We want a driverless sweeper for town squares, pavements and station forecourts. Our customers are towns and cleaning contractors, served through our dealers, and they can't find people for the early shift. Plan on 150 a year. It should clear a 1,400 mm path and reach the kerb without the body touching it, and whatever reaches out there has to survive hitting it. Expect cans, bottles, leaves and grit. Dust must not blow about, and dust damping should last an hour per filling.

It carries 120 litres of litter, up to 100 kg, and two people empty it by hand with no lifting gear. Sweeping time is two hours per charge. It drives to the next site at 7 km/h or more, climbs short 10 % ramps and turns round within 4 m. Keep it under 2.7 m long, 1.7 m high and 650 kg empty. The dealers' chargers are 48 V, 30 A, with SB50 plugs, so stay on 48 V and within 4.5 kW in all. It works in rain and grit, and its skin sees temperature swings of 35 K either way.

People will be walking round it. Anyone must be able to stop it from either side. If it touches something while reversing, it has to stop before anything hard arrives. After such a stop it stays off until somebody resets it. Dealers do the servicing, so wear parts and battery must come out without taking fixed body panels off. We're a fabrication shop: at this volume there are no press tools for metal, and our deburring drum takes nothing longer than 300 mm.

**Design reasoning**

**What the street asks for**

Empty, I budget 500 kg. A first sum of the pieces comes nearer 560, so I size for 700 kg with litter and water. About 64 % of that should sit on the rear wheels; I take 70 %, or 2.4 kN each. The front wheel carries about 2.5 kN.

A 10 % ramp needs 690 N, plus about 140 N of rolling resistance. The other hard cases are a brush meeting a kerb, a full load of litter moved by hand, and a person behind the machine.

**Turning in 4 m decides the wheels**

Four wheels with a 45° lock would turn about a point 1,225 mm to the side of the rear axle's middle. The outer brush would then sweep a 4.9 m circle, which is too wide. I use two free rear wheels and one steered, driven front wheel. At 90° the machine pivots about the middle of its rear axle. The farthest bristle is 1,762 mm away, so the circle is 3.52 m.

The price is that one wheel does all the pulling and braking. On wet leaves it could slide down a ramp, so the rear wheels need spring brakes too.

**Brushes lift the litter, air only holds the dust**

Pure suction loses on bottles. A slot 680 mm wide and 70 mm high at 20 m/s needs 57 m³/min, far beyond a 500 W fan. Two 500 mm disc brushes therefore push litter inward to a 300 × 680 mm roller. At 500 rpm its tips run at 7.9 m/s and throw the litter over the roller.

A direct throw would need a hopper mouth near the ground. The overthrow enters 290 mm up and leaves room for deep bins. Four trailing rubber flaps let cans in from the front, and the throw only wedges them on the ground.

The fan moves 15 m³/min through six cartridges of 1.2 m², about 2 m/min through the cloth. A vibration motor shakes them clean.

**A brush that gives way**

Each disc hangs on a parallelogram with links of about 200 mm, which keeps its 4° forward lean as it rises. The whole unit also swings 17° inward about an upright pin. The return spring pulls about 297 N on a 60 mm lever. Sideways at the brush, 365 mm from the pin, that yields at 49 N.

The lifts pull on pins in slots. With the actuator run out, brush and roller follow the ground by their own weight.

**Torque and force, drive by drive**

- Traction: 830 N at the wheel's 190 mm radius is 158 N m. The drive gives 110 N m continuously and 280 N m at peak, so ramps must be short.
- Steering: turning on the spot takes roughly 0.8 × 2.5 kN × 0.03 m = 60 N m. The servo, its 30:1 gear and a 3:1 belt give 100 N m.
- Kingpin: peak traction is 1.47 kN at the ground, 450 mm below the lower bearing's shoulder. That makes 660 N m, or 56 MPa in the 50 mm section with its 22 mm bore, and about 130 at its fillet; S355 yields at 325. It runs in two taper roller bearings.
- Disc brush: with half of the 105 N head carried by a spring, friction takes about 6.5 N m of the 8.6 N m available.
- Roller: 110 N on the ground × 0.5 × 0.15 m is 8 N m, against 14.5 N m.
- Brush lift: 105 N at 200 mm needs 220 N on the actuator's 95 mm lever. It gives 1,000 N.

**Litter that two people can carry**

One tub with 100 kg in it cannot be lifted by hand. Three aluminium bins can: evenly filled, each holds 33 kg and weighs about 4 kg, so each person takes under 20 kg. They stand in a stainless drawer that slides out to the rear on guides sloping 10°. After 287 mm it has dropped 50 mm onto its own castors and is wheeled away.

**Frame and skin**

The chassis is welded from 80 × 40 × 3 mm S235 box tube under a 5 mm deck. A bolted upper frame of 30 × 30 × 2 mm tube carries hood, roof and doors.

Glass-fibre laminate would suit the skin but takes much hand work per panel. I use ASA sheet, thermoformed where it is curved, 3.5 to 4 mm thick and 6 mm on doors and hatches. It grows more than steel: 800 mm × 35 K × 78·10⁻⁶ is 2.2 mm. One bracket clamps each flank at its middle; the other six slide 3 mm each way.

**How the pieces are made**

- Plates are laser-cut and folded, with no press tools. Tubes and bars are sawn.
- Small loose plates are tumbled. Roller arms and chamber sides exceed the drum's 300 mm, so their edges are chamfered on the mill. Longer sheets, such as the deck, are deburred by hand.
- Bearing seats and the stop buttons' sleeves are turned. Pivot bores in the brush arms are reamed after welding.
- The roller arms and their shaft are reamed together for their dowels and stay a matched set.
- Motor covers and the lidar pedestal are moulded, with draft. Lidar shelves and lamp buckets are printed. The tank is rotationally moulded.

Drives, brushes, battery, sensors, latches, hinges and castors are bought.

**Stopping, power and cables**

Two stop buttons, the corner lidars' fields, a foam bumper across the tail, the charger's plug and a lost heartbeat all open one safety relay. It drops the 48 V contactor and takes the torque off the traction controller, while the computer stays on. Only a lidar field that has cleared frees it without the reset button.

The traction leads hang loose down the hollow kingpin, and welded stops at ±95° keep them from winding up. Brush and roller cables pass the deck through grommets. Thin hoses feed a spray nozzle at each disc.

**Assembly and service**

The chassis is welded and coated first. Then come roller, rear wheels, steering, brush units, tank and battery, filter box and electrics. The upper frame closes over them, followed by nose, flanks, roof, tail, doors and hood. The hopper goes in last.

A disc brush comes off with one screw from below. The roller leaves sideways through a low hatch, once an arm and a chamber cover are off. Cartridges come out into the space behind the side doors. The tank, then the battery, slide back, rise and leave by the right door.

**Check against the brief**

- 1,400 mm path: missed by 10 mm; the discs span 1,390. Their lean also holds the widest bristles 17 mm up until pressed down, so the true path is to be tested. Each brush must move at least 5 mm out: 2 × (450 + 250) = 1,400 leaves nothing for lean or worn bristles, so the test sets how much more. Beyond 6 mm the swing must grow too, or the guard ring no longer yields to within the body's width.
- Kerb reach: met; the bristles stand about 130 mm outside the widest body part. Surviving kerb hits is to be tested.
- Cans, bottles, leaves, grit and dust: to be tested.
- Damping for an hour: met by calculation. About 34 usable litres at 0.46 l/min last some 75 minutes.
- 100 kg, emptied by two: met at 19 kg a person if the three bins fill evenly, which is to be tested. 120 litres: to be tested. The bins hold 45 litres each to the rim, but only about 18 level with their low front wall. The rest must heap up, and no flap closes the mouth; if litter falls back, one must be added.
- Two hours per charge: to be tested. The 4.8 kWh battery allows 2.4 kW on average; with traction capped at 20 A, everything else at full rating would empty it in about 75 minutes. If the average proves higher, the battery must grow.
- 7 km/h: met, 8 km/h.
- 10 % ramp: torque met for short climbs; how long the motor bears 158 N m is to be asked of its maker. Grip is to be tested, since the front tyre must hold about 0.4 of its load. On wet leaves it can't, so there climbing is missed: more load in front or driven rear wheels must be worked out. Holding on wet leaves is missed: the rear spring brakes must give 690 N × 0.19 m / 2 = 66 N m each, and their place is to be worked out, as only 17 mm are free between axle flange and hub.
- Turning in 4 m: met, 3.52 m.
- Length and height: met, 2,366 and 1,488 mm of 2,700 and 1,700.
- 650 kg: met on the estimate of 500 to 560 kg; to be weighed.
- 48 V and SB50: met; the battery's 40 A charging fuse carries the charger's 30 A. 4.5 kW: met by calculation. Rated currents would add up to 96 A, or 4.6 kW, if everything but the lifts ran at once. The controller therefore caps traction's draw at 20 A, not 38, while sweeping: 81 A with the lifts, or 3.9 kW, which leaves 600 W for the rear brakes and a full battery's higher voltage.
- Rain, grit and heat: to be tested. The flanks' brackets take up their growth. The nose's don't slide, though it grows 2.9 mm across; slots for them are to be worked out. The stop button sits 600 mm above the fixed bracket, where the flank grows by 1.6 mm; clamped straight to its own bracket, it could not move. A shouldered sleeve therefore keeps its nut from pinching the bracket and leaves 2 mm each way; the frame's welding tolerance comes on top, so the hole must grow by it. Only 0.2 mm is free under the shoulder, and powder on both faces would take most of it, so the bracket is masked round its hole and greased there.
- Stop from either side, and reset: met; each flank has a button 1,082 mm up, and the relay waits for the one in the tail.
- 150 a year: no metal part needs press tools; moulding costs and shop hours are to be worked out.
- Reversing: met by calculation for anything that reaches 490 mm up. Lower things pass under the bumper and meet hard parts first, so there it is missed. A second, low bumper must span the whole rear, round panels included, and let the hopper out; its clearance is to be worked out. The bumper leads hard parts by 118 mm, trips within 10, and the machine stops in 48 from its 0.3 m/s limit. On a ramp with wet leaves the front tyre can't do that, so there it is missed until the rear brakes are in. Its ends are square and cover the round panels' full 1,124 mm, since swept ones would have 7 mm of foam at their tips for the 10 + 48 needed. The ends can give way by up to 24 mm before the panels back them. That makes 82 mm, of the 100 and more by which they lead, and is to be tested.
- Service without removing fixed panels: routes provided, to be tried. For the battery it is missed: 48 kg are too much for two people at a reach. A lifting aid must raise it over the door's sill and onto a lift table; its grip on the battery and its reach through the doorway are to be worked out.

One more trade-off: where the skin's M6 bolts cross thin tubes there are no sleeves, so these are tightened to only 3 N m. Whether they stay tight is open; if not, sleeves must be welded in.

Still to be done; the model that follows has nothing of item 1 yet, and its brushes stand where the 1,390 mm put them:

1. Design and test the low bumper, the rear brakes, more load in front or driven rear wheels, the battery's lifting aid, the slots for the nose and the larger holes behind the stop buttons; release waits for them.
2. Test the path and move the brushes out to suit; release waits for this too.
3. Test the upper bumper, the stop buttons and the power drawn; release waits for these as well.

design.py (build123d, millimetres) builds the pieces and their assembly, and ends with product, the parts list, where each made piece names the folder of its shop programs. Its other words: bodies: what moves as one, the first standing still; joins: how the copies of a body hold; joints: a tree, each at 0 in the pose drawn; stops: copies that meet at the end of a range; loops: pins that close a linkage; couples: gears, screws, belts and cables; rolls: how it runs on the floor; springs: their two ends; cables: drawn only; order: each copy with the way it comes from, and how far; show: about six seconds of the product at work; along: threaded on before the wire is fixed; carries: the load of its use; yearly: how many are made in a year; spec: the ratings, loads, sizes and flows of such a product; drives: what moves each axis; tools: tool points with their payload; harnesses: wires and cables with their ends, holds and runs, cut to length; tolerances: datums, sizes and fits that matter, by piece. Part 1 of 6:

FILE: design.py
import functools
import math
from bisect import bisect
from contextlib import contextmanager
from itertools import accumulate

from build123d import *

# x forward, y to the left, z up, from the ground under the rear axle.

WALL, NOSE_WALL, FLAP, GAP = 3.5, 4, 6, 3  # thickness of panels, of the nose, of doors and hatches; seam width
SPONGE, BOND, TAPE_T = 12, 0.15, 3  # sponge strips behind the seams; glue lines; foam tape, which lets a skin grow on its steel frame
HALF_W = 540  # half the width at the waist
KNEE_Z, KNEE_R, LEAN = 595, 2000, 3  # above the knee the flanks lean in
SILL_Z, CHIN_Z, BELT_Z, EAVE_Z, ROOF_Z = 155, 372, 840, 1122, 1288
CROSS_SEAM_X, NOSE_SEAM_X = 250, 1230
SILL_END_X, SILL_R = 790, 300
HOOD_SEAM = [(380, EAVE_Z), (615, 1093), (880, 1008), (1060, 930), (NOSE_SEAM_X, BELT_Z)]
TAIL_X, TAIL_LEAN, TAIL_HALF, PILLAR_R, DRAFT = -420, 7.5, 400, 30, 3  # tail's x at the eave
SPOILER_RAKE = 16
DISC_AT, DISC_R, DISC_FADE_X, DISC_TAPER = (-277, 430), 270, 250, 1.6  # round rear panel
DENT = [(690, 510), (905, 580), (1075, 430), (860, 345)]
DENT_DEEP = 9
DOOR = [(-243, 1072, 20), (-277, 728, 20), (-130, 722, 260), (250, 505, 120), (500, 560, 30), (535, 872, 30), (215, 1072, 60)]  # x, z, radius
HATCH = [(345, SILL_Z - 20, 0), (262, 335, 25), (672, 428, 35), (965, SILL_Z + 5, 0)]
# Arches of roof, hood and nose: crown x, z; foot x, z; fullness across, fullness up; lean at the foot
ARCHES = [
    (-520, ROOF_Z, -520, EAVE_Z, 8, 2, 3), (400, ROOF_Z, 380, EAVE_Z, 8, 2, 3),
    (640, 1262, 600, 1095, 7, 2, 3), (860, 1197, 790, 1040, 6, 2, 3), (1080, 1103, 960, 975, 5.2, 2, 3),
    (1300, 982, 1090, 895, 4.6, 2.1, 3), (1470, 852, 1160, 790, 4.2, 2.3, 2.5), (1552, 745, 1180, 705, 4, 2.5, 2),
    (1580, 650, 1185, 640, 3.9, 2.6, 2), (1580, 560, 1185, 560, 3.9, 2.6, 2), (1580, 480, 1185, 480, 3.9, 2.6, 2),
    (1566, 405, 1185, 405, 3.7, 2.5, 2), (1535, 350, 1185, 350, 3.5, 2.4, 2)]
ARCH_SKIRT = 50  # the arches run on past their feet
SCOOP_X, SCOOP_Z, SCOOP_R, SCOOP_FLARE, SCOOP_RAKE = 1316, 1018, 62, 32, 8  # camera bulge, at its lens
LAMP_Y, LAMP_Z, LAMP_HOLE, LAMP_SEAT_X = 305, 592, 90, 1505
WINDOW_W, WINDOW_H, WINDOW_Z, WINDOW_SEAT_X = 130, 76, 576, 1535
PROBE_X, PROBE_Z = (-482, 58, 612, 1176), 505
STOP_AT, HANDLE_AT, LOCK_AT = (272, 1082), (458, 686), (775, 257)
TAIL_LAMP_Y, TAIL_LAMP_Z = 456, (762, 872)
TAIL_PROBES, BEEPER_AT, INLET_AT, RESET_AT = [(-300, 690), (0, 690), (300, 690)], (-150, 690), (150, 690), (230, 800)  # y, z on the tail
EDGE_Z, EDGE_STUD_Y, EDGE_H, EDGE_DEEP, EDGE_HALF, EDGE_LEDGE_T = 515, 230, 50, 172, 562, 4  # the bumper leads all hard parts by 118
LIDAR_X, PEDESTAL_H, PEDESTAL_WALL = -5, 128, 4
LIDAR_LEAD, LIDAR_LEAD_D = (-70, 7, -34), 10  # its lead's elbow turns down into the pedestal's shoulder: reach, top, end
PEDESTAL = [(58, PEDESTAL_H, 6), (62, 112, 10), (72, 104, 10), (112, 0)]  # radius, height, blend
ANTENNA_AT, ANTENNA_Z, BEACON_AT = (-126, 375), 1298, (142, -207)
CORNER_AT, SHELF_Z, SHELF_H, SHELF_W, SHELF_TURN = (1484, 518), 376, 50, 100, 50
STUD_D, STUD_HOLE, STOP_HOLE = 16, 16.5, 22.5  # M16 x 1.5 panel studs; IEC 60947-5-1 button hole

# ---- Chassis
RAIL_Y, RAIL_W, RAIL_H, RAIL_X, RAIL_MITRE = 345, 40, 80, (-480, 1395), 60
DECK_Z, DECK_T, DECK_HALF = 480, 5, 505  # underside
TOP = DECK_Z + DECK_T
RAIL_Z, RAIL_OUT = DECK_Z - RAIL_H, RAIL_Y + RAIL_W / 2
SILL_POST, SEAM_POST, NOSE_POST, SHELL_POST_L, SHELL_POST_HOLES = (235, 481), (NOSE_SEAM_X, 471), (1375, 80), 320, (290, 240)
CROSS_X, OUTRIGGER_X = (320, 760, 1075, NOSE_POST[0]), (-340, 640, 1037.5, 200, SEAM_POST[0])
POST, POST_Y, POST_X, CAGE_Z, MID_BAR_X = 30, 460, (-340, 640), 1050, 200
BRACKET_REACH, BRACKET_HOLE, UPPER_BRACKET_Y, UPPER_BRACKET_Z = 59 - WALL, 10, 463, 934  # the large holes let the seams be set
GROWTH, GROMMET_LIP = 3, 3  # a flank is clamped at its middle; elsewhere it slides so far each way, and 35 K ask for 2.2

# ---- Wheels and steering
WHEEL_R, WHEEL_W, TRACK, WHEELBASE = 190, 100, 860, 1225
WHEEL_PCD, AXLE_PCD, KING_PCD = 112, 68, 126
CROWN_Z, CROWN_T, PLATE = 415, 15, 12  # underside of the kingpin's crown plate
KING_Z = (450, 550)  # backs of the two cones
STEER_LOCK, STEER_LUG, STEER_STOP = 95, (124, 24), 20  # the crown plate's lug (reach, width) meets two square stops
STEER_TEETH, STEER_PITCH, STEER_CENTRES = (24, 72), 8, 198.5  # HTD 8M, 800 long
SERVO_Z, SERVO_TAKE_UP = 599, (-12, 3)  # the servo slides in to fit the belt, and out to tension it

# ---- Roller broom
ROLLER_AT, ROLLER_R, ROLLER_HALF = (560, 150), 150, 340
ROCKER_AT, ROCKER_Y, ROCKER_T = (810, 140), 417, 8  # level with the roller, which so keeps its gap to the baffle as it rises and wears
ROLLER_TEETH, ROLLER_PITCH, ROLLER_CENTRES, ROLLER_BELT_SLOPE = (18, 90), 5, 385.5, 23  # HTD 5M, 1050 long
ROLLER_RAM, RAM_SHUT, RAM_STROKE = [(790, 436), (730, 272)], 155, 50  # each lift raises its new broom by about 50, and lets it down by 55 for wear and dips
ROLLER_FLOAT, BRUSH_FLOAT = (50, 100), (75, 17)  # each lift pulls on a pin in a slot: its length and slope; a broom can rise 45 with its lift run out
BELT_COVER_R, BELT_COVER_H, BELT_COVER_T, BELT_COVER_POSTS = (81, 62), 50, 3, (110, 310)
ROLLER_TAKE_UP = (-8, 2)  # the motor slides in to fit the belt, and out to tension it
HUB_RAISED, HUB_DROPPED = (567, 200), (564, 92)  # ends of the hubs' slots in the chamber covers
CHAMBER_X, CHAMBER_Z, RAMP_X = (300, 860), 70, 400
BAFFLE_X, BAFFLE_Z, BAFFLE_R, BAFFLE_RISE = 730, 75, 170, 3  # it stands 20 off the bristles; cans and bottles pass under its edge
LIP_L, LIP_LEAN, SKIRT_T, FLAP_W = 38, 20, 4, 180  # the baffle's lip and the front skirt lean back under the roller
COVER_SCREWS, SKIRT_Z, SKIRT_PITCH = [(345, 130), (345, 340), (755, 340), (755, 130)], 81, 160

# ---- Side brushes
BRUSH_X, BRUSH_Y, BRUSH_R, BRUSH_TILT = 1445, 445, 250, 4
SWING_X, SWING, KNUCKLE, KNUCKLE_Z = 1080, 17, 45, (152, 297.5)  # swung in, the guard ring lies within the body's width
WING, WING_Z, WING_REACH, BUFFER_Y, BUFFER, BUFFER_GIVE = (20, 40), 218, 92.5, 72, (40, 20), 3  # the swing ends on a rubber buffer
ARM_ROOT, ARM_TIP, LINK_DROP = (1130, 246), (1330, 228), 56
MAST_AT, RAM_LUG_AT = (1140, 457), (78, 56)  # the top of the lug's slot along and above the arm
HEEL_RISE, HEEL_Z = 51, (283, 297)  # with the head this far up, the lugs' heels meet the knuckle and keep the motor cover off the nose
ARM_SPRING, RETURN_SPRING = [(1135, 314), (1335, 262)], [(1037.5, 214), (1145, 214)]
HEAD_Z, HEAD_T, CHEEK_T = 124, 8, 8  # underside of the head plate over the bristle tips
CAN_R, CAN_H, CAN_BOX, CAN_BOX_H, CAN_SCREW_X = 76, 165, 90, 80, (-48, -20)
CAN_WALL, CAN_DRAFT = 3, 1
CAN_ROOT = CAN_WALL / 2  # radius in the inside corners of the cover's step; their outsides have one wall more
RING_R, RING_D, RING_ARC, SPOKES = 185, 20, 340, (0, 135, 225)

# ---- Hopper, filter, tank and rack
SEAL_GAP, SEAL_BITE = 10, 0.3  # seals are drawn as they sit; the hopper's are 14 high when free
HOPPER_X, HOPPER_Z, HOPPER_HALF, HOPPER_T = (-498, CHAMBER_X[0] - SEAL_GAP), (158, DECK_Z - SEAL_GAP), 315, 2
GUIDE_AT, GUIDE_SLOPE, GUIDE_L = (-120, 322), 10, 650  # the hopper slides down off its seals and onto its castors
BIN_W, BIN_T, BIN_PITCH, BIN_HANDLE_X = 200, 2, 206, (-310, 130)  # three lift-out bins of 45 litres stand side by side in the hopper
CASTOR_X, CASTOR_Y, CASTOR_H, CASTOR_D, CASTOR_TRAIL, CASTOR_PAD = (-328, 235), 268, 100, 75, 30, 8
LATCH_L, LATCH_GAP, LATCH_LIFT, LATCH_CATCH = 45, 3, 8, 15  # slam latch: body, gap to the striker, stroke, height of the bolt's catching face
FILTER_X, FILTER_HALF, FILTER_Z, PLENUM_H = (-300, 200), 200, 855, 65
FILTER_MID, FILTER_PLATE_T, FILTER_MOUNT, CARTRIDGE_D, CARTRIDGE_L = sum(FILTER_X) / 2, 10, (20, 20), 150, 290
SERVICE_HALF, SERVICE_Z, GASKET_T, GASKET_SET = 215, (506, 826), 4, 3  # opening in each side of the filter box; its foam, free and squeezed
FAN_AT, FAN_OUTLET = (-150, -88), (265, 96, 88)  # the outlet's reach, width and height
PACK_W, PACK_H, TANK_AT, BATTERY_AT, STRAP_Y = 270, 200, (400, -60), (760, 0), 170
STRAP_W, STRAP_T, STRAP_FOOT = 40, 2, 30
TANK_L, FILLER_AT, DRAIN_AT, PUMP_AT = 820, (-72, -348), (-50, -365), (850, -320)  # the filler is just inside the right door
RACK_X, RACK_LEG_X, RACK_HALF, RACK_Z, RACK_T = (400, 1000), 545, 379, 789, 4  # the tank, then the battery, slide back to the filter box, rise 80 and leave by the right door
LID, LID_RIM, LID_H, LID_T, LID_DRAFT = (335, 1062, -392, 356), 39, 100, 3, 8  # over the rack's units; heights from the rack's top
HOOD_PIVOT, HOOD_ARM_Y, HOOD_STRUT, HOOD_OPEN = (200, 1250), 150, [(310, 1200), (300, 1028)], 45
RELEASE_Z = 780  # the hood's release knob, on the post beside the right door

LOW = (Align.CENTER, Align.CENTER, Align.MIN)
HIGH = (Align.CENTER, Align.CENTER, Align.MAX)
CUT, KEEP = Mode.SUBTRACT, Mode.INTERSECT
SIDES = {"right": -1, "left": 1}
UP, DOWN, FRONT, BACK, LEFT, RIGHT = Vector(0, 0, 1), Vector(0, 0, -1), Vector(1, 0, 0), Vector(-1, 0, 0), Vector(0, 1, 0), Vector(0, -1, 0)


def sin(a): return math.sin(math.radians(a))
def cos(a): return math.cos(math.radians(a))
def tan(a): return math.tan(math.radians(a))
def circle_of(d, count, start=0): return [(d / 2 * cos(start + 360 * k / count), d / 2 * sin(start + 360 * k / count)) for k in range(count)]
def grid(xs, ys): return [(x, y) for x in xs for y in ys]
def about(centre, points): return [(centre[0] + x, centre[1] + y) for x, y in points]
def flank_y(z): return HALF_W - max(z - KNEE_Z, 0) * tan(LEAN)
def disc_y(x): return HALF_W + (DISC_FADE_X - x) * tan(DISC_TAPER)
def tail_x(z): return TAIL_X - (EAVE_Z - z) * tan(TAIL_LEAN)


# ================================================================ Features that many pieces share
def outline(corners, radius=0):
    """A face through corners (x, y) or (x, y, radius)."""
    turn = sum(a[0] * b[1] - b[0] * a[1] for a, b in zip(corners, [*corners[1:], corners[0]]))
    with BuildSketch(mode=Mode.PRIVATE) as face:
        Polygon(*[c[:2] for c in corners[::1 if turn > 0 else -1]], align=None)
        for c in corners:
            if r := c[2] if len(c) > 2 else radius:
                fillet(face.vertices().sort_by_distance((*c[:2], 0))[0], r)
    return face.sketch.face()


def grown(face, by):
    return Face(face.outer_wire().offset_2d(by)) if by else face


def slab(face, start, end, plane=Plane.XY, mode=Mode.ADD):
    """Extrudes a face between two heights over a plane."""
    extrude(plane.offset(start) * face, amount=end - start, dir=plane.z_dir, mode=mode)


def rounds(d, places, start, end, plane=Plane.XY, mode=Mode.ADD):
    extrude([plane.offset(start) * Pos(*p) * Face(Wire.make_circle(d / 2)) for p in places], amount=end - start, dir=plane.z_dir, mode=mode)


def holes(d, places, start=-2000, end=2000, plane=Plane.XY):
    rounds(d, places, start, end, plane, CUT)


def rect(x0, x1, y0, y1, radius=0):
    return outline([(x0, y0), (x1, y0), (x1, y1), (x0, y1)], radius)


def pad(w, h, radius=0):
    return rect(-w / 2, w / 2, -h / 2, h / 2, radius)


def strip(corners, t):
    """Section of a bent sheet that lies to the left of a line through corners (x, y) or (x, y, inside radius); the usual radius is t."""
    line, radii = [c[:2] for c in corners], [c[2] if c[2:] else t for c in corners]
    ways = [(Vector(b) - Vector(a)).normalized() for a, b in zip(line, line[1:])]
    near, far = [], []
    for p, r, a, b in zip(line, radii, [ways[0], *ways], [*ways, ways[-1]]):
        turn = a.cross(b).Z
        q = Vector(p) + Vector(-a.Y - b.Y, a.X + b.X) * (t / (1 + a.dot(b)))
        near.append((*p, 0 if abs(turn) < 1e-6 else r + t if turn > 0 else r))
        far.append((q.X, q.Y, 0 if abs(turn) < 1e-6 else r if turn > 0 else r + t))
    return outline(near + far[::-1])


def spun(corners, mode=Mode.ADD):
    """Revolves corners (r, z) or (r, z, radius) about z."""
    revolve(Plane.XZ * outline(corners), Axis.Z, mode=mode)


def stepped(steps, inside=False, edge=1):
    """Contour (r, z) of steps (diameter, length) from z = 0, with a lead-in on each outer corner."""
    points, z, out = [], 0, -1 if inside else 1
    for k, (d, length) in enumerate(steps):
        for end, other, way in ((z, k - 1, 1), (z + length, k + 1, -1)):
            rise = (d - steps[other][0]) / 2 * out if 0 <= other < len(steps) else 2 * edge
            c = min(edge, rise / 2)
            points += [(d / 2 - out * c, end), (d / 2, end + way * c)][::way] if rise > 0 else [(d / 2, end)]
        z += length
    return points


def turned(outer, bore=(), root=()):
    skin = [root if p == root[:2] else p for p in stepped(outer)]
    spun(skin + (stepped(bore, True, 0.5)[::-1] if bore else [(0, sum(s[1] for s in outer)), (0, 0)]))


CENTRE = [(0, 0)]


# ================================================================ Skin
def blended(rows, step=45):
    """Rows at even steps along the crown, on curves that never overshoot."""
    gaps = [math.dist(a[:2], b[:2]) for a, b in zip(rows, rows[1:])]
    rates = [[(v - u) / h for u, v in zip(a, b)] for a, b, h in zip(rows, rows[1:], gaps)]
    slopes = [rates[0], *([2 * p * q / (p + q) if p * q > 0 else 0 for p, q in zip(a, b)] for a, b in zip(rates, rates[1:])), rates[-1]]
    run, count, out = [0, *accumulate(gaps)], round(sum(gaps) / step), []
    for i in range(count + 1):
        k = min(bisect(run, s := run[-1] * i / count), len(gaps)) - 1
        t, h = (s - run[k]) / gaps[k], gaps[k]
        out.append([(1 + 2 * t) * (1 - t) ** 2 * a + t * (1 - t) ** 2 * h * p + t * t * (3 - 2 * t) * b + t * t * (t - 1) * h * q for a, b, p, q in zip(rows[k], rows[k + 1], slopes[k], slopes[k + 1])])
    return out


def arch(crown_x, crown_z, foot_x, foot_z, across, up, lean):
    """Points of one arch, from the left foot over the crown to the right foot."""
    foot, rise, half = Vector(foot_x, 0, foot_z), Vector(crown_x - foot_x, 0, crown_z - foot_z), flank_y(foot_z)
    fine = [(half + ARCH_SKIRT * tan(lean), -ARCH_SKIRT)]
    for k in range(180):
        high = rise.length * sin(k / 2) ** (2 / up)
        fine.append(((half - high * tan(lean)) * cos(k / 2) ** (2 / across), high))
    fine.append((0, rise.length))
    run, side = [0, *accumulate(math.dist(a, b) for a, b in zip(fine, fine[1:]))], []
    for k in range(17):
        i = bisect(run, s := run[-1] * k / 17) - 1
        side.append([u + (v - u) * (s - run[i]) / (run[i + 1] - run[i]) for u, v in zip(fine[i], fine[i + 1])])
    return [foot + rise.normalized() * h + Vector(0, y, 0) for y, h in [*side, fine[-1], *((-y, h) for y, h in side[::-1])]]


def arch_wire(net, i, inset):
    row = net[i]
    square, points = (row[-1] - row[0]).cross(row[len(row) // 2] - row[0]).normalized(), []
    for j, p in enumerate(row):
        along = row[min(j + 1, len(row) - 1)] - row[max(j - 1, 0)]
        normal = along.cross(net[min(i + 1, len(net) - 1)][j] - net[max(i - 1, 0)][j]).normalized()
        inward = along.cross(square).normalized()
        points.append(p + inward * (inset / abs(inward.dot(normal))))
    return Wire([Edge.make_spline(points, parameters=list(range(len(points)))), Edge.make_line(points[-1], points[0])])


@functools.cache
def crown(inset=0):
    """Roof, hood and nose as one solid; with inset, the room inside."""
    net = [arch(*row) for row in blended(ARCHES)]
    return Solid.make_loft([arch_wire(net, i, inset) for i in range(len(net))])


SCOOP_FACE = Plane((SCOOP_X, 0, SCOOP_Z), x_dir=(0, 1, 0), z_dir=(cos(SCOOP_RAKE), 0, sin(SCOOP_RAKE)))
TAIL_FACE = Plane((TAIL_X, 0, EAVE_Z), x_dir=(0, -1, 0), z_dir=(-cos(TAIL_LEAN), 0, sin(TAIL_LEAN)))
PILLAR_FACE = Plane((TAIL_X, -TAIL_HALF, EAVE_Z), z_dir=(-1, -tan(DRAFT), tan(TAIL_LEAN)))


def hood_body(inset=0):
    r, low = SCOOP_R - inset, SCOOP_Z - 95
    peak = SCOOP_Z + r / sin(SCOOP_FLARE)
    whole = crown(inset)
    with BuildPart() as body:
        slab(outline([(0, peak, r), *((s * (peak - low) * tan(SCOOP_FLARE), low) for s in (-1, 1))]), SCOOP_X - 260, SCOOP_X + 30, Plane.YZ)
        split(bisect_by=SCOOP_FACE.offset(-inset), keep=Keep.BOTTOM)
        fillet([e for e in body.faces().sort_by(Axis.X)[-1].edges() if e.center().Z > low + 1], 12 - inset)
        add(whole)
        fillet(body.edges(Select.NEW), 10 + inset)
    return body.part


def under_seam(lift, front, low):
    """Side view of all that lies under the hood's seam."""
    seam = [(x, z + lift) for x, z in HOOD_SEAM]
    with BuildSketch(mode=Mode.PRIVATE) as face:
        with BuildLine():
            Spline(*seam, tangents=[(1, 0), (cos(30), -sin(30))])
            Polyline(seam[-1], *front, (front[-1][0], low), (-700, low), (-700, seam[0][1]), seam[0])
        make_face()
    return face.sketch.face()


@functools.cache
def hood_skin():
    outer, inner = hood_body(), hood_body(WALL)
    view = (rect(CROSS_SEAM_X + 2, 1600, BELT_Z - 20, ROOF_Z + 20) - under_seam(GAP / 2, [(1700, BELT_Z + GAP / 2)], 0)).face()
    with BuildPart() as skin:
        add(outer)
        slab(view, -700, 700, Plane.XZ, KEEP)
        add(inner, mode=CUT)
    return skin.part


def hood_trim():
    """The line along which the left edge is routed."""
    rim = max((e for e in hood_skin().edges() if e.length > 900 and min(v.Y for v in e.vertices()) > 480), key=lambda e: e.center().Y)
    points = sorted((rim.position_at(k / 12) - Vector(0, 0.7, 0) for k in range(13)), key=lambda p: p.X)
    return Edge.make_spline([points[0] - Vector(150, 0, 0), points[0] - Vector(75, 0, 0), *points, points[-1] + Vector(60, 0, -30)])


def make_hood():
    skin, line = hood_skin(), hood_trim()
    plan = [tuple(line.position_at(k / 30))[:2] for k in range(31)]
    with BuildPart() as hood:
        add(skin)
        with BuildSketch():
            with BuildLine():
                Spline(*plan)
                Polyline(plan[-1], (plan[-1][0], 700), (plan[0][0], 700), plan[0])
            make_face()
            mirror(about=Plane.XZ)
        extrude(amount=ROOF_Z, dir=(0, 0, 1), mode=CUT)
        holes(STUD_HOLE, CENTRE, -10, 10, SCOOP_FACE)
    return hood.part


ROOF_STUDS, LIDAR_WAY = [(ANTENNA_AT[0], -ANTENNA_AT[1]), ANTENNA_AT, BEACON_AT], (LIDAR_X + LIDAR_LEAD[0], 0)


def make_roof():
    outer, inner = crown(), crown(WALL)
    with BuildPart() as roof:
        add(outer)
        slab(outline([(TAIL_X, EAVE_Z + GAP / 2), (CROSS_SEAM_X - 2, EAVE_Z + GAP / 2), (CROSS_SEAM_X - 2, EAVE_Z + 200), (TAIL_X - (200 - GAP / 2) * tan(SPOILER_RAKE), EAVE_Z + 200)]), -700, 700, Plane.XZ, KEEP)
        add(inner, mode=CUT)
        holes(STUD_HOLE, ROOF_STUDS)
        holes(25, [LIDAR_WAY])
    return roof.part


def window_face(): return Pos(0, WINDOW_Z) * pad(WINDOW_W, WINDOW_H, 8)


# Behind each lidar's shelf the lead of its field outputs passes through the nose
FIELD_WAYS, FIELD_WAY_D = [Plane((CORNER_AT[0], s * CORNER_AT[1], SHELF_Z + 30), z_dir=(-cos(SHELF_TURN), -s * sin(SHELF_TURN), 0)) for s in (-1, 1)], 20


@functools.cache
def make_nose():
    outer, inner = crown(), crown(NOSE_WALL)
    with BuildPart() as nose:
        add(outer)
        slab(rect(NOSE_SEAM_X + GAP / 2, 1700, CHIN_Z, BELT_Z - GAP / 2), -700, 700, Plane.XZ, KEEP)
        add(inner, mode=CUT)
        holes(LAMP_HOLE, grid((-LAMP_Y, LAMP_Y), [LAMP_Z]), plane=Plane.YZ)
        slab(window_face(), 1400, 1700, Plane.YZ, CUT)
        for way in FIELD_WAYS:
            holes(FIELD_WAY_D, CENTRE, 0, 100, way)
    return nose.part


def make_brow_seal():  # the hood's front edge squeezes it by a quarter
    edge = make_nose().faces().filter_by(Plane.XY).sort_by(Axis.Z)[-1]
    with BuildPart() as seal:
        extrude(edge, amount=GASKET_T, dir=(0, 0, 1))
    return seal.part


def make_roof_seal():  # bonded under the roof's front edge, it reaches on under the hood
    net = [arch(*row) for row in blended(ARCHES)[:2]]
    section = lambda inset: Pos(CROSS_SEAM_X - 20 - ARCHES[0][0], 0) * Face(arch_wire(net, 0, inset))
    with BuildPart() as seal:
        extrude(section(WALL - SEAL_BITE), amount=40, dir=(1, 0, 0))
        extrude(section(WALL + 3), amount=40, dir=(1, 0, 0), mode=CUT)
        split(bisect_by=Plane.XY.offset(EAVE_Z + SPONGE))
    return seal.part


def make_eave_seal():  # bonded behind the flank's top edge, it stands up behind roof and hood
    under = lambda lift: under_seam(lift, [(1700, BELT_Z + lift)], 0)
    upstand = under(SPONGE) & rect(-700, HOOD_SEAM[3][0] - 40, 0, ROOF_Z)
    band = (under(GAP / 2 + 1.5) + upstand - under(-SPONGE)) & rect(TAIL_X + 40, NOSE_SEAM_X - GAP / 2, 0, ROOF_Z)
    with BuildPart() as seal:
        slab(Pos(0, -KNEE_Z) * band.face(), 0, SPONGE)
    return seal.part


def make_nose_seal():  # bonded behind the flank's front edge, it butts on the nose's
    top = BELT_Z - SPONGE - 2
    side = lambda inset: [(HALF_W - inset, TOP), (HALF_W - inset, KNEE_Z, KNEE_R - inset), (flank_y(top) - inset, top)]
    with BuildPart() as seal:
        slab(outline(side(WALL + BOND) + side(WALL + SPONGE)[::-1]), -SPONGE / 2, SPONGE / 2, Plane.YZ)
    return seal.part


def side_body(inset=0):
    """The right side, with its rear pillar."""
    knee = KNEE_Z - inset * tan(LEAN / 2)
    with BuildPart() as body:
        slab(outline([(20 - TAIL_HALF, 100), (inset - HALF_W, 100), (inset - HALF_W, knee, KNEE_R - inset), (inset - HALF_W + (1180 - knee) * tan(LEAN), 1180), (20 - TAIL_HALF, 1180)]), -700, NOSE_SEAM_X + 50, Plane.YZ)
        split(bisect_by=PILLAR_FACE.offset(-inset), keep=Keep.BOTTOM)
        back = body.faces().sort_by(Axis.X)[0]
        fillet([e for e in back.edges() if e.center().Y < -500], PILLAR_R - inset)
        slab(rect(-700, DISC_AT[0], 0, DISC_AT[1] + 40), 0, 700, Plane.XZ, CUT)
    return body.part


def disc_face():
    """Side view of the round rear panel and the waist that runs on from it."""
    on = lambda a: (DISC_AT[0] + DISC_R * cos(a), DISC_AT[1] + DISC_R * sin(a))
    heel = (on(222)[0] + (on(222)[1] - 110) * tan(42), 110)
    toe = (420, on(58)[1] - (420 - on(58)[0]) * tan(32))
    with BuildSketch(mode=Mode.PRIVATE) as face:
        with BuildLine():
            ThreePointArc(on(58), on(140), on(222))
            Polyline(on(222), heel, (toe[0], 110), toe, on(58))
        make_face()
    return face.sketch.face()


def flank_body(inset=0):
    side = side_body(inset)
    edge = lambda by: Face(disc_face().outer_wire().offset_2d(by, kind=Kind.INTERSECTION))
    with BuildPart() as body:
        loft([Plane.XZ.offset(y) * edge((HALF_W - y) * tan(DRAFT) - inset) for y in (TAIL_HALF - 20, HALF_W + 40)], ruled=True)
        split(bisect_by=Plane((DISC_FADE_X, inset - HALF_W, 0), z_dir=(sin(DISC_TAPER), -cos(DISC_TAPER), 0)), keep=Keep.BOTTOM)
        fillet([e for e in body.faces().sort_by(Axis.Y)[0].edges() if e.center().Z > 130 and e.center().X < 400], 16 - inset)
        add(side)
        top = DISC_AT[1] + DISC_R - inset
        fillet(body.edges().sort_by_distance((DISC_AT[0], inset - flank_y(top), top))[0], 8 + inset)
        rim = outline(DENT, 45)
        floor = Plane((DENT[0][0], inset - HALF_W + DENT_DEEP, DENT[0][1]), x_dir=(cos(18), 0, sin(18)), z_dir=(-sin(18) * sin(3.5), -cos(3.5), cos(18) * sin(3.5)))
        dent = Solid.make_loft([(Plane.XZ.offset(HALF_W - inset - deep) * grown(rim, by)).outer_wire() for deep, by in ((-1, 3), (12, -36))], ruled=True)
        add(dent.split(floor), mode=CUT)
    return body.part


def sill_face():
    """Side view of all that lies above the flank's lower edge."""
    return outline([(-700, SILL_Z), (SILL_END_X, SILL_Z, SILL_R), (NOSE_SEAM_X - GAP / 2, CHIN_Z), (NOSE_SEAM_X - GAP / 2, 1300), (-700, 1300)])


def flank_face():
    return ((under_seam(-GAP / 2, [(1700, BELT_Z)], 0) & sill_face()).face() - outline(HATCH) - outline(DOOR)).face()


@functools.cache
def make_flank_right():
    outer, inner, view = flank_body(), flank_body(WALL), flank_face()
    with BuildPart() as flank:
        add(outer)
        slab(view, TAIL_HALF, 700, Plane.XZ, KEEP)
        add(inner, mode=CUT)
        holes(STUD_HOLE, grid(PROBE_X, [PROBE_Z]), HALF_W - 10, 700, Plane.XZ)
        holes(STOP_HOLE, CENTRE, -10, 10, Plane(on_flank(*STOP_AT, -1)))
        for z in TAIL_LAMP_Z:
            holes(STUD_HOLE, CENTRE, -10, 10, Plane(on_pillar(z, -1)))
    return flank.part


def other_hand(piece):
    with BuildPart() as left:
        add(piece.mirror(Plane.XZ))
    return left.part


def make_flank_left(): return other_hand(make_flank_right())


def on_flank(x, z, s, turn=0):
    """A place on the outside of a flank: z points out, x forward and then up by turn."""
    y, out = flank_y(z), Vector(0, s * cos(LEAN), sin(LEAN)) if z > KNEE_Z else Vector(0, s, 0)
    if z < KNEE_Z and x < DISC_FADE_X:
        y, out = disc_y(x), Vector(sin(DISC_TAPER), s * cos(DISC_TAPER), 0)
    way = Vector(cos(turn), 0, sin(turn))
    return Plane((x, s * y, z), x_dir=way - out * way.dot(out), z_dir=out).location


def on_pillar(z, s):
    return Plane((tail_x(z) + (TAIL_LAMP_Y - TAIL_HALF) * tan(DRAFT), s * TAIL_LAMP_Y, z), z_dir=(-1, s * tan(DRAFT), tan(TAIL_LEAN))).location


LEAN_FACE = Plane((0, -HALF_W, KNEE_Z), x_dir=(1, 0, 0), z_dir=(0, -cos(LEAN), sin(LEAN)))


def door_face(inset=0):
    """The seam along the hinges is 1 wider, as the flank moves against the frame that carries the door."""
    return Pos(0, -KNEE_Z) * grown(outline([(x + (k < 2), z, r) for k, (x, z, r) in enumerate(DOOR)]), -GAP - inset)


@functools.cache
def make_door_right():
    outer, inner = side_body(), side_body(FLAP)
    with BuildPart() as door:
        add(outer)
        slab(door_face(), -50, 50, LEAN_FACE, KEEP)
        add(inner, mode=CUT)
        holes(STUD_HOLE, CENTRE, -10, 10, Plane(on_flank(*HANDLE_AT, -1)))
    return door.part


def make_door_left(): return other_hand(make_door_right())


@functools.cache
def make_door_seal_right():  # bonded behind the flank round the opening, it closes on the door's edge
    outer, inner = side_body(WALL + BOND), side_body(WALL + 4)
    with BuildPart() as seal:
        add(outer)
        slab(grown(outline(DOOR), 7), TAIL_HALF, 700, Plane.XZ, KEEP)
        slab(door_face(SEAL_BITE), -200, 50, LEAN_FACE, CUT)
        slab(rect(STOP_AT[0] - 20.5, STOP_AT[0] + 20.5, CAGE_Z, EAVE_Z), TAIL_HALF, 700, Plane.XZ, CUT)  # trimmed round the stop button's bracket
        add(inner, mode=CUT)
    return seal.part


def make_door_seal_left(): return other_hand(make_door_seal_right())


# Each door is taped to two steel ribs, whose hinges are bolted to tabs on the rear post; sizes from the opening's edge and the outer face
DOOR_PIVOT, DOOR_NECK, DOOR_HINGE_DEEP, HINGE_TAB_T = (-30, -11), (36, 8, 30), 63, 8  # the neck's inside radius, thickness and width
DOOR_RAKE, HINGE_PITCH = math.degrees(math.atan2(DOOR[0][0] - DOOR[1][0], (DOOR[0][1] - DOOR[1][1]) / cos(LEAN))), 23
DOOR_HINGES = [32 + k * HINGE_PITCH / tan(DOOR_RAKE) for k in (0, 1)]  # up the edge; the upper hinge stands one hole further forward on its tab
HINGE_HOLES = grid([k * HINGE_PITCH - 12 for k in range(3)], [0])
RIB, RIB_X, RIB_L, RIB_DEEP = 20, 20, 560, FLAP + BOND + TAPE_T


def make_hinge_tab():
    reach = DOOR[1][0] - POST_X[0] - POST / 2
    root = lambda y: (-(reach + (DOOR_HINGES[0] + y) * sin(DOOR_RAKE)) / cos(DOOR_RAKE), y)
    with BuildPart() as tab:
        slab(outline([root(20), root(-20), *((HINGE_HOLES[-1][0] + 12, y, 6) for y in (-20, 20))]), -HINGE_TAB_T / 2, HINGE_TAB_T / 2)
        holes(7.5, HINGE_HOLES)
    return tab.part


def make_door_rib(): return plain_tube(RIB_L, RIB, RIB, 1.5)


def make_hatch():
    view = (grown(outline(HATCH), -GAP) & sill_face()).face()
    with BuildPart() as hatch:
        slab(view, 0, FLAP)
        holes(STUD_HOLE, [LOCK_AT])
    return hatch.part


TAIL_SCREW_Y, LEDGE_Z, LEDGE_HOLE = (-300, 0, 300), (TOP, CAGE_Z), 28


def up_tail(z): return (z - EAVE_Z) / cos(TAIL_LEAN) + WALL * tan(TAIL_LEAN)
def on_tail(y, z): return TAIL_FACE.location * Pos(-y, up_tail(z))


INLET_BODY, INLET_SCREWS = (44, 24), grid((-32, 32), [0])
PLENUM_Z = FILTER_Z + 4
FAN_Z = PLENUM_Z + PLENUM_H + 2
EXHAUST_Z = FAN_Z + FAN_OUTLET[2] / 2


def make_tail_panel():
    top = [(p.Y * (1 - 7 / 510), (p.Z - EAVE_Z) * (1 - 6 / 166)) for p in arch(*ARCHES[0]) if p.Z > EAVE_Z + 5]
    half, low = TAIL_HALF - GAP, up_tail(TOP + 2)
    with BuildPart() as panel:
        with BuildSketch():
            with BuildLine():
                Spline(*top)
                Polyline(top[-1], (top[-1][0], 3), (-half, 3), (-half, low), (half, low), (half, 3), (top[0][0], 3), top[0])
            make_face()
            with Locations((0, up_tail(EXHAUST_Z))):
                RectangleRounded(*FAN_OUTLET[1:], 4, mode=CUT)  # the fan blows out here
                with GridLocations(360, 22, 2, 4):
                    SlotOverall(160, 9, mode=CUT)  # vents of the body
        extrude(amount=WALL, dir=(0, 0, 1))
        holes(STUD_HOLE, [(-y, up_tail(z)) for y, z in (*TAIL_PROBES, BEEPER_AT, (-EDGE_STUD_Y, EDGE_Z), (EDGE_STUD_Y, EDGE_Z))])
        inlet = (-INLET_AT[0], up_tail(INLET_AT[1]))
        slab(Pos(*inlet) * grown(pad(*INLET_BODY, 3), 0.4), 0, WALL, mode=CUT)
        holes(5.5, about(inlet, INLET_SCREWS))
        holes(STOP_HOLE, [(-RESET_AT[0], up_tail(RESET_AT[1]))])
        holes(7, grid(TAIL_SCREW_Y, [up_tail(z) + LEDGE_HOLE for z in LEDGE_Z]))
    return panel.part


def make_exhaust_duct():  # bonded to the tail panel, it slips over the fan's outlet
    bore = Pos(0, EXHAUST_Z) * grown(pad(*FAN_OUTLET[1:]), 2)
    with BuildPart() as duct:
        slab((grown(bore, 4) - bore).face(), TAIL_X - 50, FAN_AT[0] - FAN_OUTLET[0] + 20, Plane.YZ)
        split(bisect_by=TAIL_FACE.offset(-WALL - BOND), keep=Keep.BOTTOM)
    return duct.part


def ledge_blank(high, t, studs=()):
    face = Plane((0, 0, 0), x_dir=TAIL_FACE.x_dir, z_dir=TAIL_FACE.z_dir)
    with BuildPart() as ledge:
        slab(strip([(high * sin(TAIL_LEAN), high * cos(TAIL_LEAN)), (0, 0), (92, 0)], t), -360, 360, Plane.XZ)
        holes(8, grid(TAIL_SCREW_Y, [LEDGE_HOLE]), -10, 10, face)
        if studs:
            holes(STUD_HOLE + 0.5, studs, -10, 10, face)
    return ledge.part


def make_tail_ledge(): return ledge_blank(45, 3)
def make_bumper_ledge(): return ledge_blank(55, EDGE_LEDGE_T, grid((-EDGE_STUD_Y, EDGE_STUD_Y), [up_tail(EDGE_Z) - up_tail(TOP)]))  # leads the bumper's load into the deck


def bracket_blank(reach, turn=0, side=40, slides=False):
    with BuildPart() as bracket:
        slab(strip([(side * tan(turn), side), (0, 0), (reach + 14, 0)], 3), -side / 2, side / 2, Plane.XZ)
        if slides:
            slab(wrap([((reach, y), 6) for y in (-GROWTH, GROWTH)]), 0, 3, mode=CUT)
        else:
            holes(BRACKET_HOLE, [(reach, 0)])
    return bracket.part


NOSE_REACH, NOSE_TURN = 54, 7.5


def make_panel_bracket(): return bracket_blank(BRACKET_REACH)
def make_sliding_bracket(): return bracket_blank(BRACKET_REACH, slides=True)  # its grommet runs along the slot, and along the spacer on its bolt
def make_nose_bracket(): return bracket_blank(NOSE_REACH, NOSE_TURN, 30)


BUTTON_PLATE_T, BUTTON_NECK, BUTTON_RIM, BUTTON_PLAY = 3, (26, 3.2), (36, 1.2), 2  # bracket; diameter and length of the sleeve's neck and shoulder; play each way


def make_button_sleeve():  # the stop button's nut clamps it to the flank, and the bracket stays free under its shoulder
    high = BUTTON_NECK[1] + BUTTON_RIM[1]
    with BuildPart() as sleeve:
        rounds(BUTTON_NECK[0], CENTRE, 0, high)
        rounds(BUTTON_RIM[0], CENTRE, BUTTON_NECK[1], high)
        holes(22.2, CENTRE)
    return sleeve.part


def make_button_bracket():  # welded to the top rail; it backs the flank at the stop button and lets it grow
    top, inside = STOP_AT[1] + 22, lambda z: (flank_y(z) - WALL / cos(LEAN), z)
    with BuildPart() as bracket:
        slab(strip([(POST_Y - POST / 2 + 5, CAGE_Z), inside(CAGE_Z), inside(top)], BUTTON_PLATE_T), -20, 20, Plane.YZ)
        holes(BUTTON_NECK[0] + 2 * BUTTON_PLAY, CENTRE, -10, 10, Plane(on_flank(0, STOP_AT[1], 1)))
    return bracket.part


STAY_BOLT_Y = (-70, 70)


def make_roof_stay():
    high = ROOF_Z - WALL - BOND - (CAGE_Z - POST / 2)
    with BuildPart() as stay:
        slab(strip([(0, -14), (0, high), (-50, high)], 4), -100, 100, Plane.XZ)
        holes(7, grid(STAY_BOLT_Y, [0]), plane=Plane.YZ)
        slab(rect(-76, -66, 103, 127, 3), -10, 10, Plane.YZ, CUT)  # for a cable tie
        slab(rect(-70, 70, 140, high - 40, 20), -10, 10, Plane.YZ, CUT)  # for the hood's cable
    return stay.part


def make_keeper():  # stop and catch of a door
    with BuildPart() as keeper:
        slab(outline([(42, -FLAP - 0.3), (50, -FLAP - 0.3), (51, -WALL - 4.3), (66, -WALL - 4.3), (67, -WALL - BOND), (100, -WALL - BOND), (100, -15.7, 8), (42, -15.7, 3)]), -6, 6)
    return keeper.part


def pedestal_body():
    with BuildPart() as body:
        spun([(0, 0), (0, PEDESTAL_H), *PEDESTAL])
    return body.part


def make_pedestal():
    body, top = pedestal_body(), PEDESTAL_H - PEDESTAL_WALL
    with BuildPart() as pedestal:
        add(body)
        spun([(0, 0), (0, top), (54.9, top, 2), (58.4, 109.7, 10), (68.6, 101.6, 6), (107.7, 0)], CUT)
        holes(6.6, CENTRE)
        extrude(Pos(LIDAR_LEAD[0], 0, PEDESTAL_H) * Face(Wire.make_circle(LIDAR_LEAD_D / 2 + 1.2)), amount=50, dir=DOWN, taper=1, mode=CUT)
    return pedestal.part


def make_antenna_foot():
    roof = Pos(-ANTENNA_AT[0], -ANTENNA_AT[1], -ANTENNA_Z + BOND) * crown()
    with BuildPart() as foot:
        Cylinder(42, 40, align=HIGH)
        add(roof, mode=CUT)
        holes(STUD_HOLE, CENTRE)
    return foot.part


ANTENNA_GRIP = 30


def make_antenna_wedge():
    room = Pos(-ANTENNA_AT[0], -ANTENNA_AT[1], -ANTENNA_Z - BOND) * crown(WALL)
    with BuildPart() as wedge:
        Cylinder(18, ANTENNA_GRIP, align=HIGH)
        add(room, mode=KEEP)
        holes(STUD_HOLE, CENTRE)
    return wedge.part


CORNER_SCREWS, CORNER_SOCKETS = circle_of(40, 2, SHELF_TURN + 90), circle_of(20, 2, SHELF_TURN)  # Ethernet, field outputs


def make_lidar_shelf_left():
    nose, turn = Pos(BOND - CORNER_AT[0], BOND - CORNER_AT[1], -SHELF_Z) * crown(), Rot(0, 0, SHELF_TURN)
    with BuildPart() as shelf:
        slab(turn * rect(-110, 42, -SHELF_W / 2, SHELF_W / 2, 24), 0, SHELF_H)
        fillet(shelf.edges().group_by(Axis.Z)[-1], 3)
        slab(turn * rect(-55, 38, 4 - SHELF_W / 2, SHELF_W / 2 - 4, 20), 0, SHELF_H - 4, mode=CUT)
        add(nose, mode=CUT)
        slab(rect(-84, 70, -86, 70), 0, SHELF_H, mode=KEEP)  # blunt tips
        holes(3.4, CORNER_SCREWS)
        slab(outline([(-10, 40), (-10, 23), (0, 12), (10, 23), (10, 40)], 2), -110, 0, Plane(turn * Plane.YZ.location), CUT)  # for the field lead; pointed, to print
        slab(wrap([(p, 9) for p in CORNER_SOCKETS]), 0, SHELF_H, mode=CUT)
    return shelf.part


def make_lidar_shelf_right(): return other_hand(make_lidar_shelf_left())


def make_lamp_bucket_left():
    nose = Pos(-LAMP_SEAT_X, -LAMP_Y, -LAMP_Z) * crown()
    with BuildPart() as bucket:
        rounds(LAMP_HOLE - 0.3, CENTRE, -WALL, 90, Plane.YZ)
        add(nose, mode=KEEP)
        holes(LAMP_HOLE - 5, CENTRE, 0, 100, Plane.YZ)
        holes(STUD_HOLE, CENTRE, plane=Plane.YZ)
    return bucket.part


def make_lamp_bucket_right(): return other_hand(make_lamp_bucket_left())


CAMERA_SCREWS = circle_of(45, 2)


def make_window_bucket():
    with BuildPart() as bucket:
        slab(pad(WINDOW_W - 0.3, WINDOW_H - 0.3, 8), -WALL, 45)
        slab(pad(WINDOW_W - 14, WINDOW_H - 14, 3), 0, 45, mode=CUT)
        slab(pad(WINDOW_W - 5, WINDOW_H - 5, 6), 36, 45, mode=CUT)  # rebate for the pane
        holes(3.4, CAMERA_SCREWS)
        holes(20, CENTRE)
    return bucket.part


def make_window_pane():
    with BuildPart() as pane:
        slab(pad(WINDOW_W - 7, WINDOW_H - 7, 5), 0, 3)
    return pane.part


HOOD_PADS, HOOD_PAD = (19, 27, 35, 44), 60  # the arches under which the hood is taped to its arms
LATCH_PLATE_Z, CATCH_X, STAY_SCREWS = TOP + SHELL_POST_L, NOSE_POST[0] + 20 + LATCH_GAP, grid([NOSE_POST[0]], (-48, 48))


def under_hood(k):
    """A place inside the hood, on its middle line: z points into the room, x forward."""
    before, at, after = (Vector(x, 0, z) for x, z, *_ in blended(ARCHES)[k - 1:k + 2])
    along = (after - before).normalized()
    return Plane(at + LEFT.cross(along) * (WALL + BOND), x_dir=along, z_dir=LEFT.cross(along)).location


def hood_line(k, along, deep): return tuple((under_hood(k) * Pos(along, 0, deep)).position)[::2]


def make_hood_arm():
    (x, z), seat, tip = HOOD_PIVOT, TAPE_T + 3, HOOD_PADS[-1]
    lower = [(x - 14, z + 14, 12), (x - 14, z - 12, 10), (245, 1184, 20), (328, 1184, 14), (350, 1242, 30), *((*hood_line(k, 0, 42), 300) for k in range(23, tip, 4)), (*hood_line(tip, 70, 42), 5)]
    upper = [(*hood_line(tip, 70, 14), 5)]
    for k in HOOD_PADS[::-1]:
        upper += [hood_line(k, 36, 14), hood_line(k, 26, seat), hood_line(k, -26, seat), hood_line(k, -36, 14), (*hood_line(k - 4, 0, 12), 300)]
    neck = [(294, 1215, 18), (255, 1212, 15), (x + 14, z - 3, 6), (x + 14, z + 14, 12)]
    with BuildPart() as arm:
        slab(outline(lower + upper[:-1] + neck), 0, 6)
        holes(8.3, [HOOD_PIVOT, HOOD_STRUT[0]])
    return arm.part


def make_hood_bar():  # joins the arms' tips; its eye drops over the latch's bolt
    catch = LATCH_PLATE_Z - LATCH_CATCH - 0.3
    half = [(HOOD_ARM_Y - 3, 884, 2), (HOOD_ARM_Y - 3, 859, 2), (22, 854, 12), (22, catch - 12, 6)]
    with BuildPart() as bar:
        slab(outline(half + [(-y, z, r) for y, z, r in half[::-1]]), 0, 6)
        slab(rect(-12, 12, catch, catch + 18, 2), 0, 6, mode=CUT)
    return bar.part


def square_pad(side, t):
    with BuildPart() as plate:
        slab(pad(side, side, 5), 0, t)
    return plate.part


def make_hood_pad(): return square_pad(HOOD_PAD, 3)


def make_hood_post():
    high = HOOD_PIVOT[1] - CAGE_Z
    with BuildPart() as post:
        slab(outline([(-13, 0), (13, 0), (13, high + 14, 12), (-13, high + 14, 12)]), 0, PLATE)
        holes(8.3, [(0, high)])
    return post.part


def make_strut_tab():
    (x, z), root = HOOD_STRUT[1], MID_BAR_X + POST / 2
    with BuildPart() as tab:
        slab(outline([(root, CAGE_Z - 2), (root, CAGE_Z - POST), (root - 26, CAGE_Z - POST), (root - 26, CAGE_Z - POST - 18, 6), (root + 10, CAGE_Z - POST - 18, 20), (x + 13, z - 12, 10), (x + 13, z + 12, 10)]), 0, 6)
        holes(8.3, [(x, z)])
    return tab.part


def make_latch_plate():
    with BuildPart() as plate:
        slab(pad(40, 2 * NOSE_POST[1] + 40, 5), 0, 6)
        holes(5, about((20, 0), LATCH_SCREWS))
        holes(6, about((-NOSE_POST[0], 0), STAY_SCREWS))
    return plate.part


def make_nose_stay():  # ties the nose's top edge to the latch plate
    top, back = LATCH_PLATE_Z + 9, NOSE_POST[0] - 20
    (x, z), (u, v) = hood_line(49, -16, NOSE_WALL - WALL + 0.3), hood_line(48, 0, NOSE_WALL - WALL)
    with BuildPart() as stay:
        slab(strip([(x, z), (x + (u - x) * (top - z) / (v - z), top), (back, top)], 3), -90, 90, Plane.XZ)
        slab(rect(back - 20, CATCH_X + 32, -30, 30, 10), 0, ROOF_Z, mode=CUT)
        holes(BRACKET_HOLE, STAY_SCREWS)
    return stay.part


# ================================================================ Chassis and upper frame
def aim(at, z, x=None):
    return Plane(at, x_dir=x, z_dir=z).location

def nose_y(x, z=ARCHES[9][1]):
    """Half the nose's width."""
    rows = [row for row in blended(ARCHES, 1) if row[2] > 1000]
    tip_x, tip_z, foot_x, foot_z, across, up, lean = min(rows, key=lambda r: abs((r[0] - r[2]) * (z - r[3]) - (r[1] - r[3]) * (x - r[2])))
    high = math.dist((x, z), (foot_x, foot_z))
    return (flank_y(foot_z) - high * tan(lean)) * (1 - (high / math.dist((tip_x, tip_z), (foot_x, foot_z))) ** up) ** (1 / across)


def deck_bracket(at, out, wall=NOSE_WALL):
    out = Vector(out).normalized()
    return aim(Vector(*at, TOP) - out * (wall + BOND), (0, 0, 1), -out)


FLANK_BRACKETS = {s: [deck_bracket((x, s * max(disc_y(x), HALF_W)), on_flank(x, TOP, s).z_axis.direction, WALL) for x in (-30, 430, 1120)] for s in (-1, 1)}
NOSE_BRACKETS = [*(deck_bracket((ARCHES[9][0], y), (1, 0, 0)) for y in (-70, 70)), *(deck_bracket((1280, s * (nose_y(1260) + nose_y(1300)) / 2), (nose_y(1260) - nose_y(1300), s * 40, 0)) for s in (-1, 1))]
FOOT_BOLTS = grid((-32, 32), (-15, 15))
FILTER_BOLT_X, FILTER_BOLT_Y, FILTER_FLANGE = (-270, -50, 170), FILTER_HALF + 20, FILTER_HALF + 32
STRAP_BOLT_X = (-PACK_W / 2 - 18, PACK_W / 2 + 18)
RACK_BOLTS = grid((RACK_LEG_X + 30, RACK_X[1] - 40), (-RACK_HALF - 24, RACK_HALF + 24))
PUMP_BOLTS = grid((-30, 30), (-50, 50))
BRIDGE_BOLTS, SERVO_SCREWS = grid((-95, 95), (-30, 30)), circle_of(70, 4, 45)
ENCODER_FEET, ENCODER_SCREWS, ENCODER_Z = grid((-35, 35), [-138]), circle_of(90, 2), 610
KING_BOLTS, KING_PLATE_TAPS = circle_of(KING_PCD, 4, 45), about((0, STEER_CENTRES), BRIDGE_BOLTS) + ENCODER_FEET
CABLE_WAYS = [(SWING_X, -BRUSH_Y), (SWING_X, BRUSH_Y), (718, 468), (1000, 70), (1300, -420), (1300, 420)]
TIE_SCREWS = {"Deck-1": [], "Rack-1": []}  # one for each tie mount of the harnesses
AIR_WAY = (FILTER_X[0] + 30, FILTER_X[1] - 30, 30 - FILTER_HALF, FILTER_HALF - 30)


def box_tube(length, w, h, wall):
    slab(pad(w, h, 1.5 * wall), 0, length, Plane.YZ)
    slab(pad(w - 2 * wall, h - 2 * wall, wall / 2), 0, length, Plane.YZ, CUT)


def plain_tube(*sizes):
    with BuildPart() as tube:
        box_tube(*sizes)
    return tube.part


def make_rail():
    """Its mitred rear end leads the hopper in."""
    with BuildPart() as rail:
        box_tube(RAIL_X[1] - RAIL_X[0], RAIL_W, RAIL_H, 3)
        split(bisect_by=Plane((0, -RAIL_W / 2, 0), z_dir=(cos(RAIL_MITRE), -sin(RAIL_MITRE), 0)))
    return rail.part


def make_cross_member(): return plain_tube(2 * RAIL_Y - RAIL_W, RAIL_W, RAIL_H, 3)
def make_outrigger(): return plain_tube(125, RAIL_W, RAIL_W, 4)
def make_top_rail(): return plain_tube(POST_X[1] - POST_X[0] + POST, POST, POST, 2)


def make_top_bar():
    with BuildPart() as bar:
        box_tube(2 * POST_Y - POST, POST, POST, 2)
        holes(6.6, [(POST_Y - POST / 2 + y, 0) for y in STAY_BOLT_Y], plane=Plane.XZ)
    return bar.part


def make_post():
    with BuildPart() as post:
        box_tube(CAGE_Z - POST - TOP - 6, POST, POST, 2)
        holes(6.6, [(UPPER_BRACKET_Z - TOP - 6, UPPER_BRACKET_Y - POST_Y)])
        holes(10.5, [(RELEASE_Z - TOP - 6, 0)])
    return post.part


def make_shell_post():
    with BuildPart() as post:
        box_tube(SHELL_POST_L, POST, POST, 2)
        holes(6.6, grid(SHELL_POST_HOLES, [0]))
    return post.part


def make_post_foot():
    with BuildPart() as foot:
        slab(pad(92, 50, 6), 0, 6)
        holes(6, FOOT_BOLTS)
    return foot.part


def make_deck():
    half, catch = [(HOPPER_X[0] - 4, DECK_HALF), (1320, DECK_HALF), (1540, 250)], HOPPER_X[0] - HOPPER_T - LATCH_CATCH - 0.3
    with BuildPart() as deck:
        slab(outline(half + [(x, -y) for x, y in half[::-1]], 25), 0, DECK_T)
        slab(rect(*AIR_WAY, 25), 0, DECK_T, mode=CUT)
        holes(101, [(WHEELBASE, 0)])
        holes(9, about((WHEELBASE, 0), KING_BOLTS))
        holes(8, about((WHEELBASE, 0), KING_PLATE_TAPS))
        holes(40, CABLE_WAYS + about(TANK_AT, [DRAIN_AT]))
        slab(rect(catch - 12, catch + 40, -30, 30, 4), 0, DECK_T)  # striker of the hopper's latch
        slab(rect(catch, catch + 16, -13, 13, 2), 0, DECK_T, mode=CUT)
        holes(5, [p for c in grid(POST_X, (-POST_Y, POST_Y)) for p in about(c, FOOT_BOLTS)])
        holes(6, [tuple((b * Pos(BRACKET_REACH, 0)).position)[:2] for b in FLANK_BRACKETS[-1] + FLANK_BRACKETS[1] + NOSE_BRACKETS])
        holes(5, grid(FILTER_BOLT_X, (-FILTER_BOLT_Y, FILTER_BOLT_Y)) + RACK_BOLTS + about(PUMP_AT, PUMP_BOLTS))
        holes(5, [p for c in (TANK_AT, BATTERY_AT) for p in about(c, grid(STRAP_BOLT_X, (-STRAP_Y, STRAP_Y)))])
        holes(4, TIE_SCREWS["Deck-1"])
    return deck.part


def make_kingpin_plate():
    """Leads the kingpin's moment into the two front cross members."""
    half = (CROSS_X[3] - CROSS_X[2] - RAIL_W) / 2
    with BuildPart() as plate:
        slab(rect(-half, half, -160, 250, 6), 0, PLATE)
        holes(100.5, CENTRE)
        holes(9, KING_BOLTS)
        holes(6, KING_PLATE_TAPS)
    return plate.part


def make_hanger_strap():
    """Laps hanger and rail, so that the rail's whole depth takes the wheel's moment."""
    with BuildPart() as strap:
        slab(outline([(-128, -32), (128, -32), (140, 0), (140, RAIL_H - 8), (-140, RAIL_H - 8), (-140, 0)], 6), 0, 10)
    return strap.part


def make_axle_hanger():
    with BuildPart() as hanger:
        slab(outline([(-140, RAIL_Z - WHEEL_R), (-55, -55, 35), (55, -55, 35), (140, RAIL_Z - WHEEL_R)]), 0, PLATE)
        holes(40.3, CENTRE)
        holes(10, circle_of(AXLE_PCD, 4, 45))
    return hanger.part


def bar(w, h, length):
    with BuildPart() as piece:
        slab(pad(w, h), 0, length, Plane.YZ)
    return piece.part


GUIDE_LEG, GUIDE_T, SLIDE_T, SLIDE_PLAY, SLIDE_NOSE, STRUT_X = 30, 4, 10, 4, 48, -340
GUIDE_Y, SLIDE_SCREWS = RAIL_OUT - PLATE, grid((-290, 0, 290), [17])
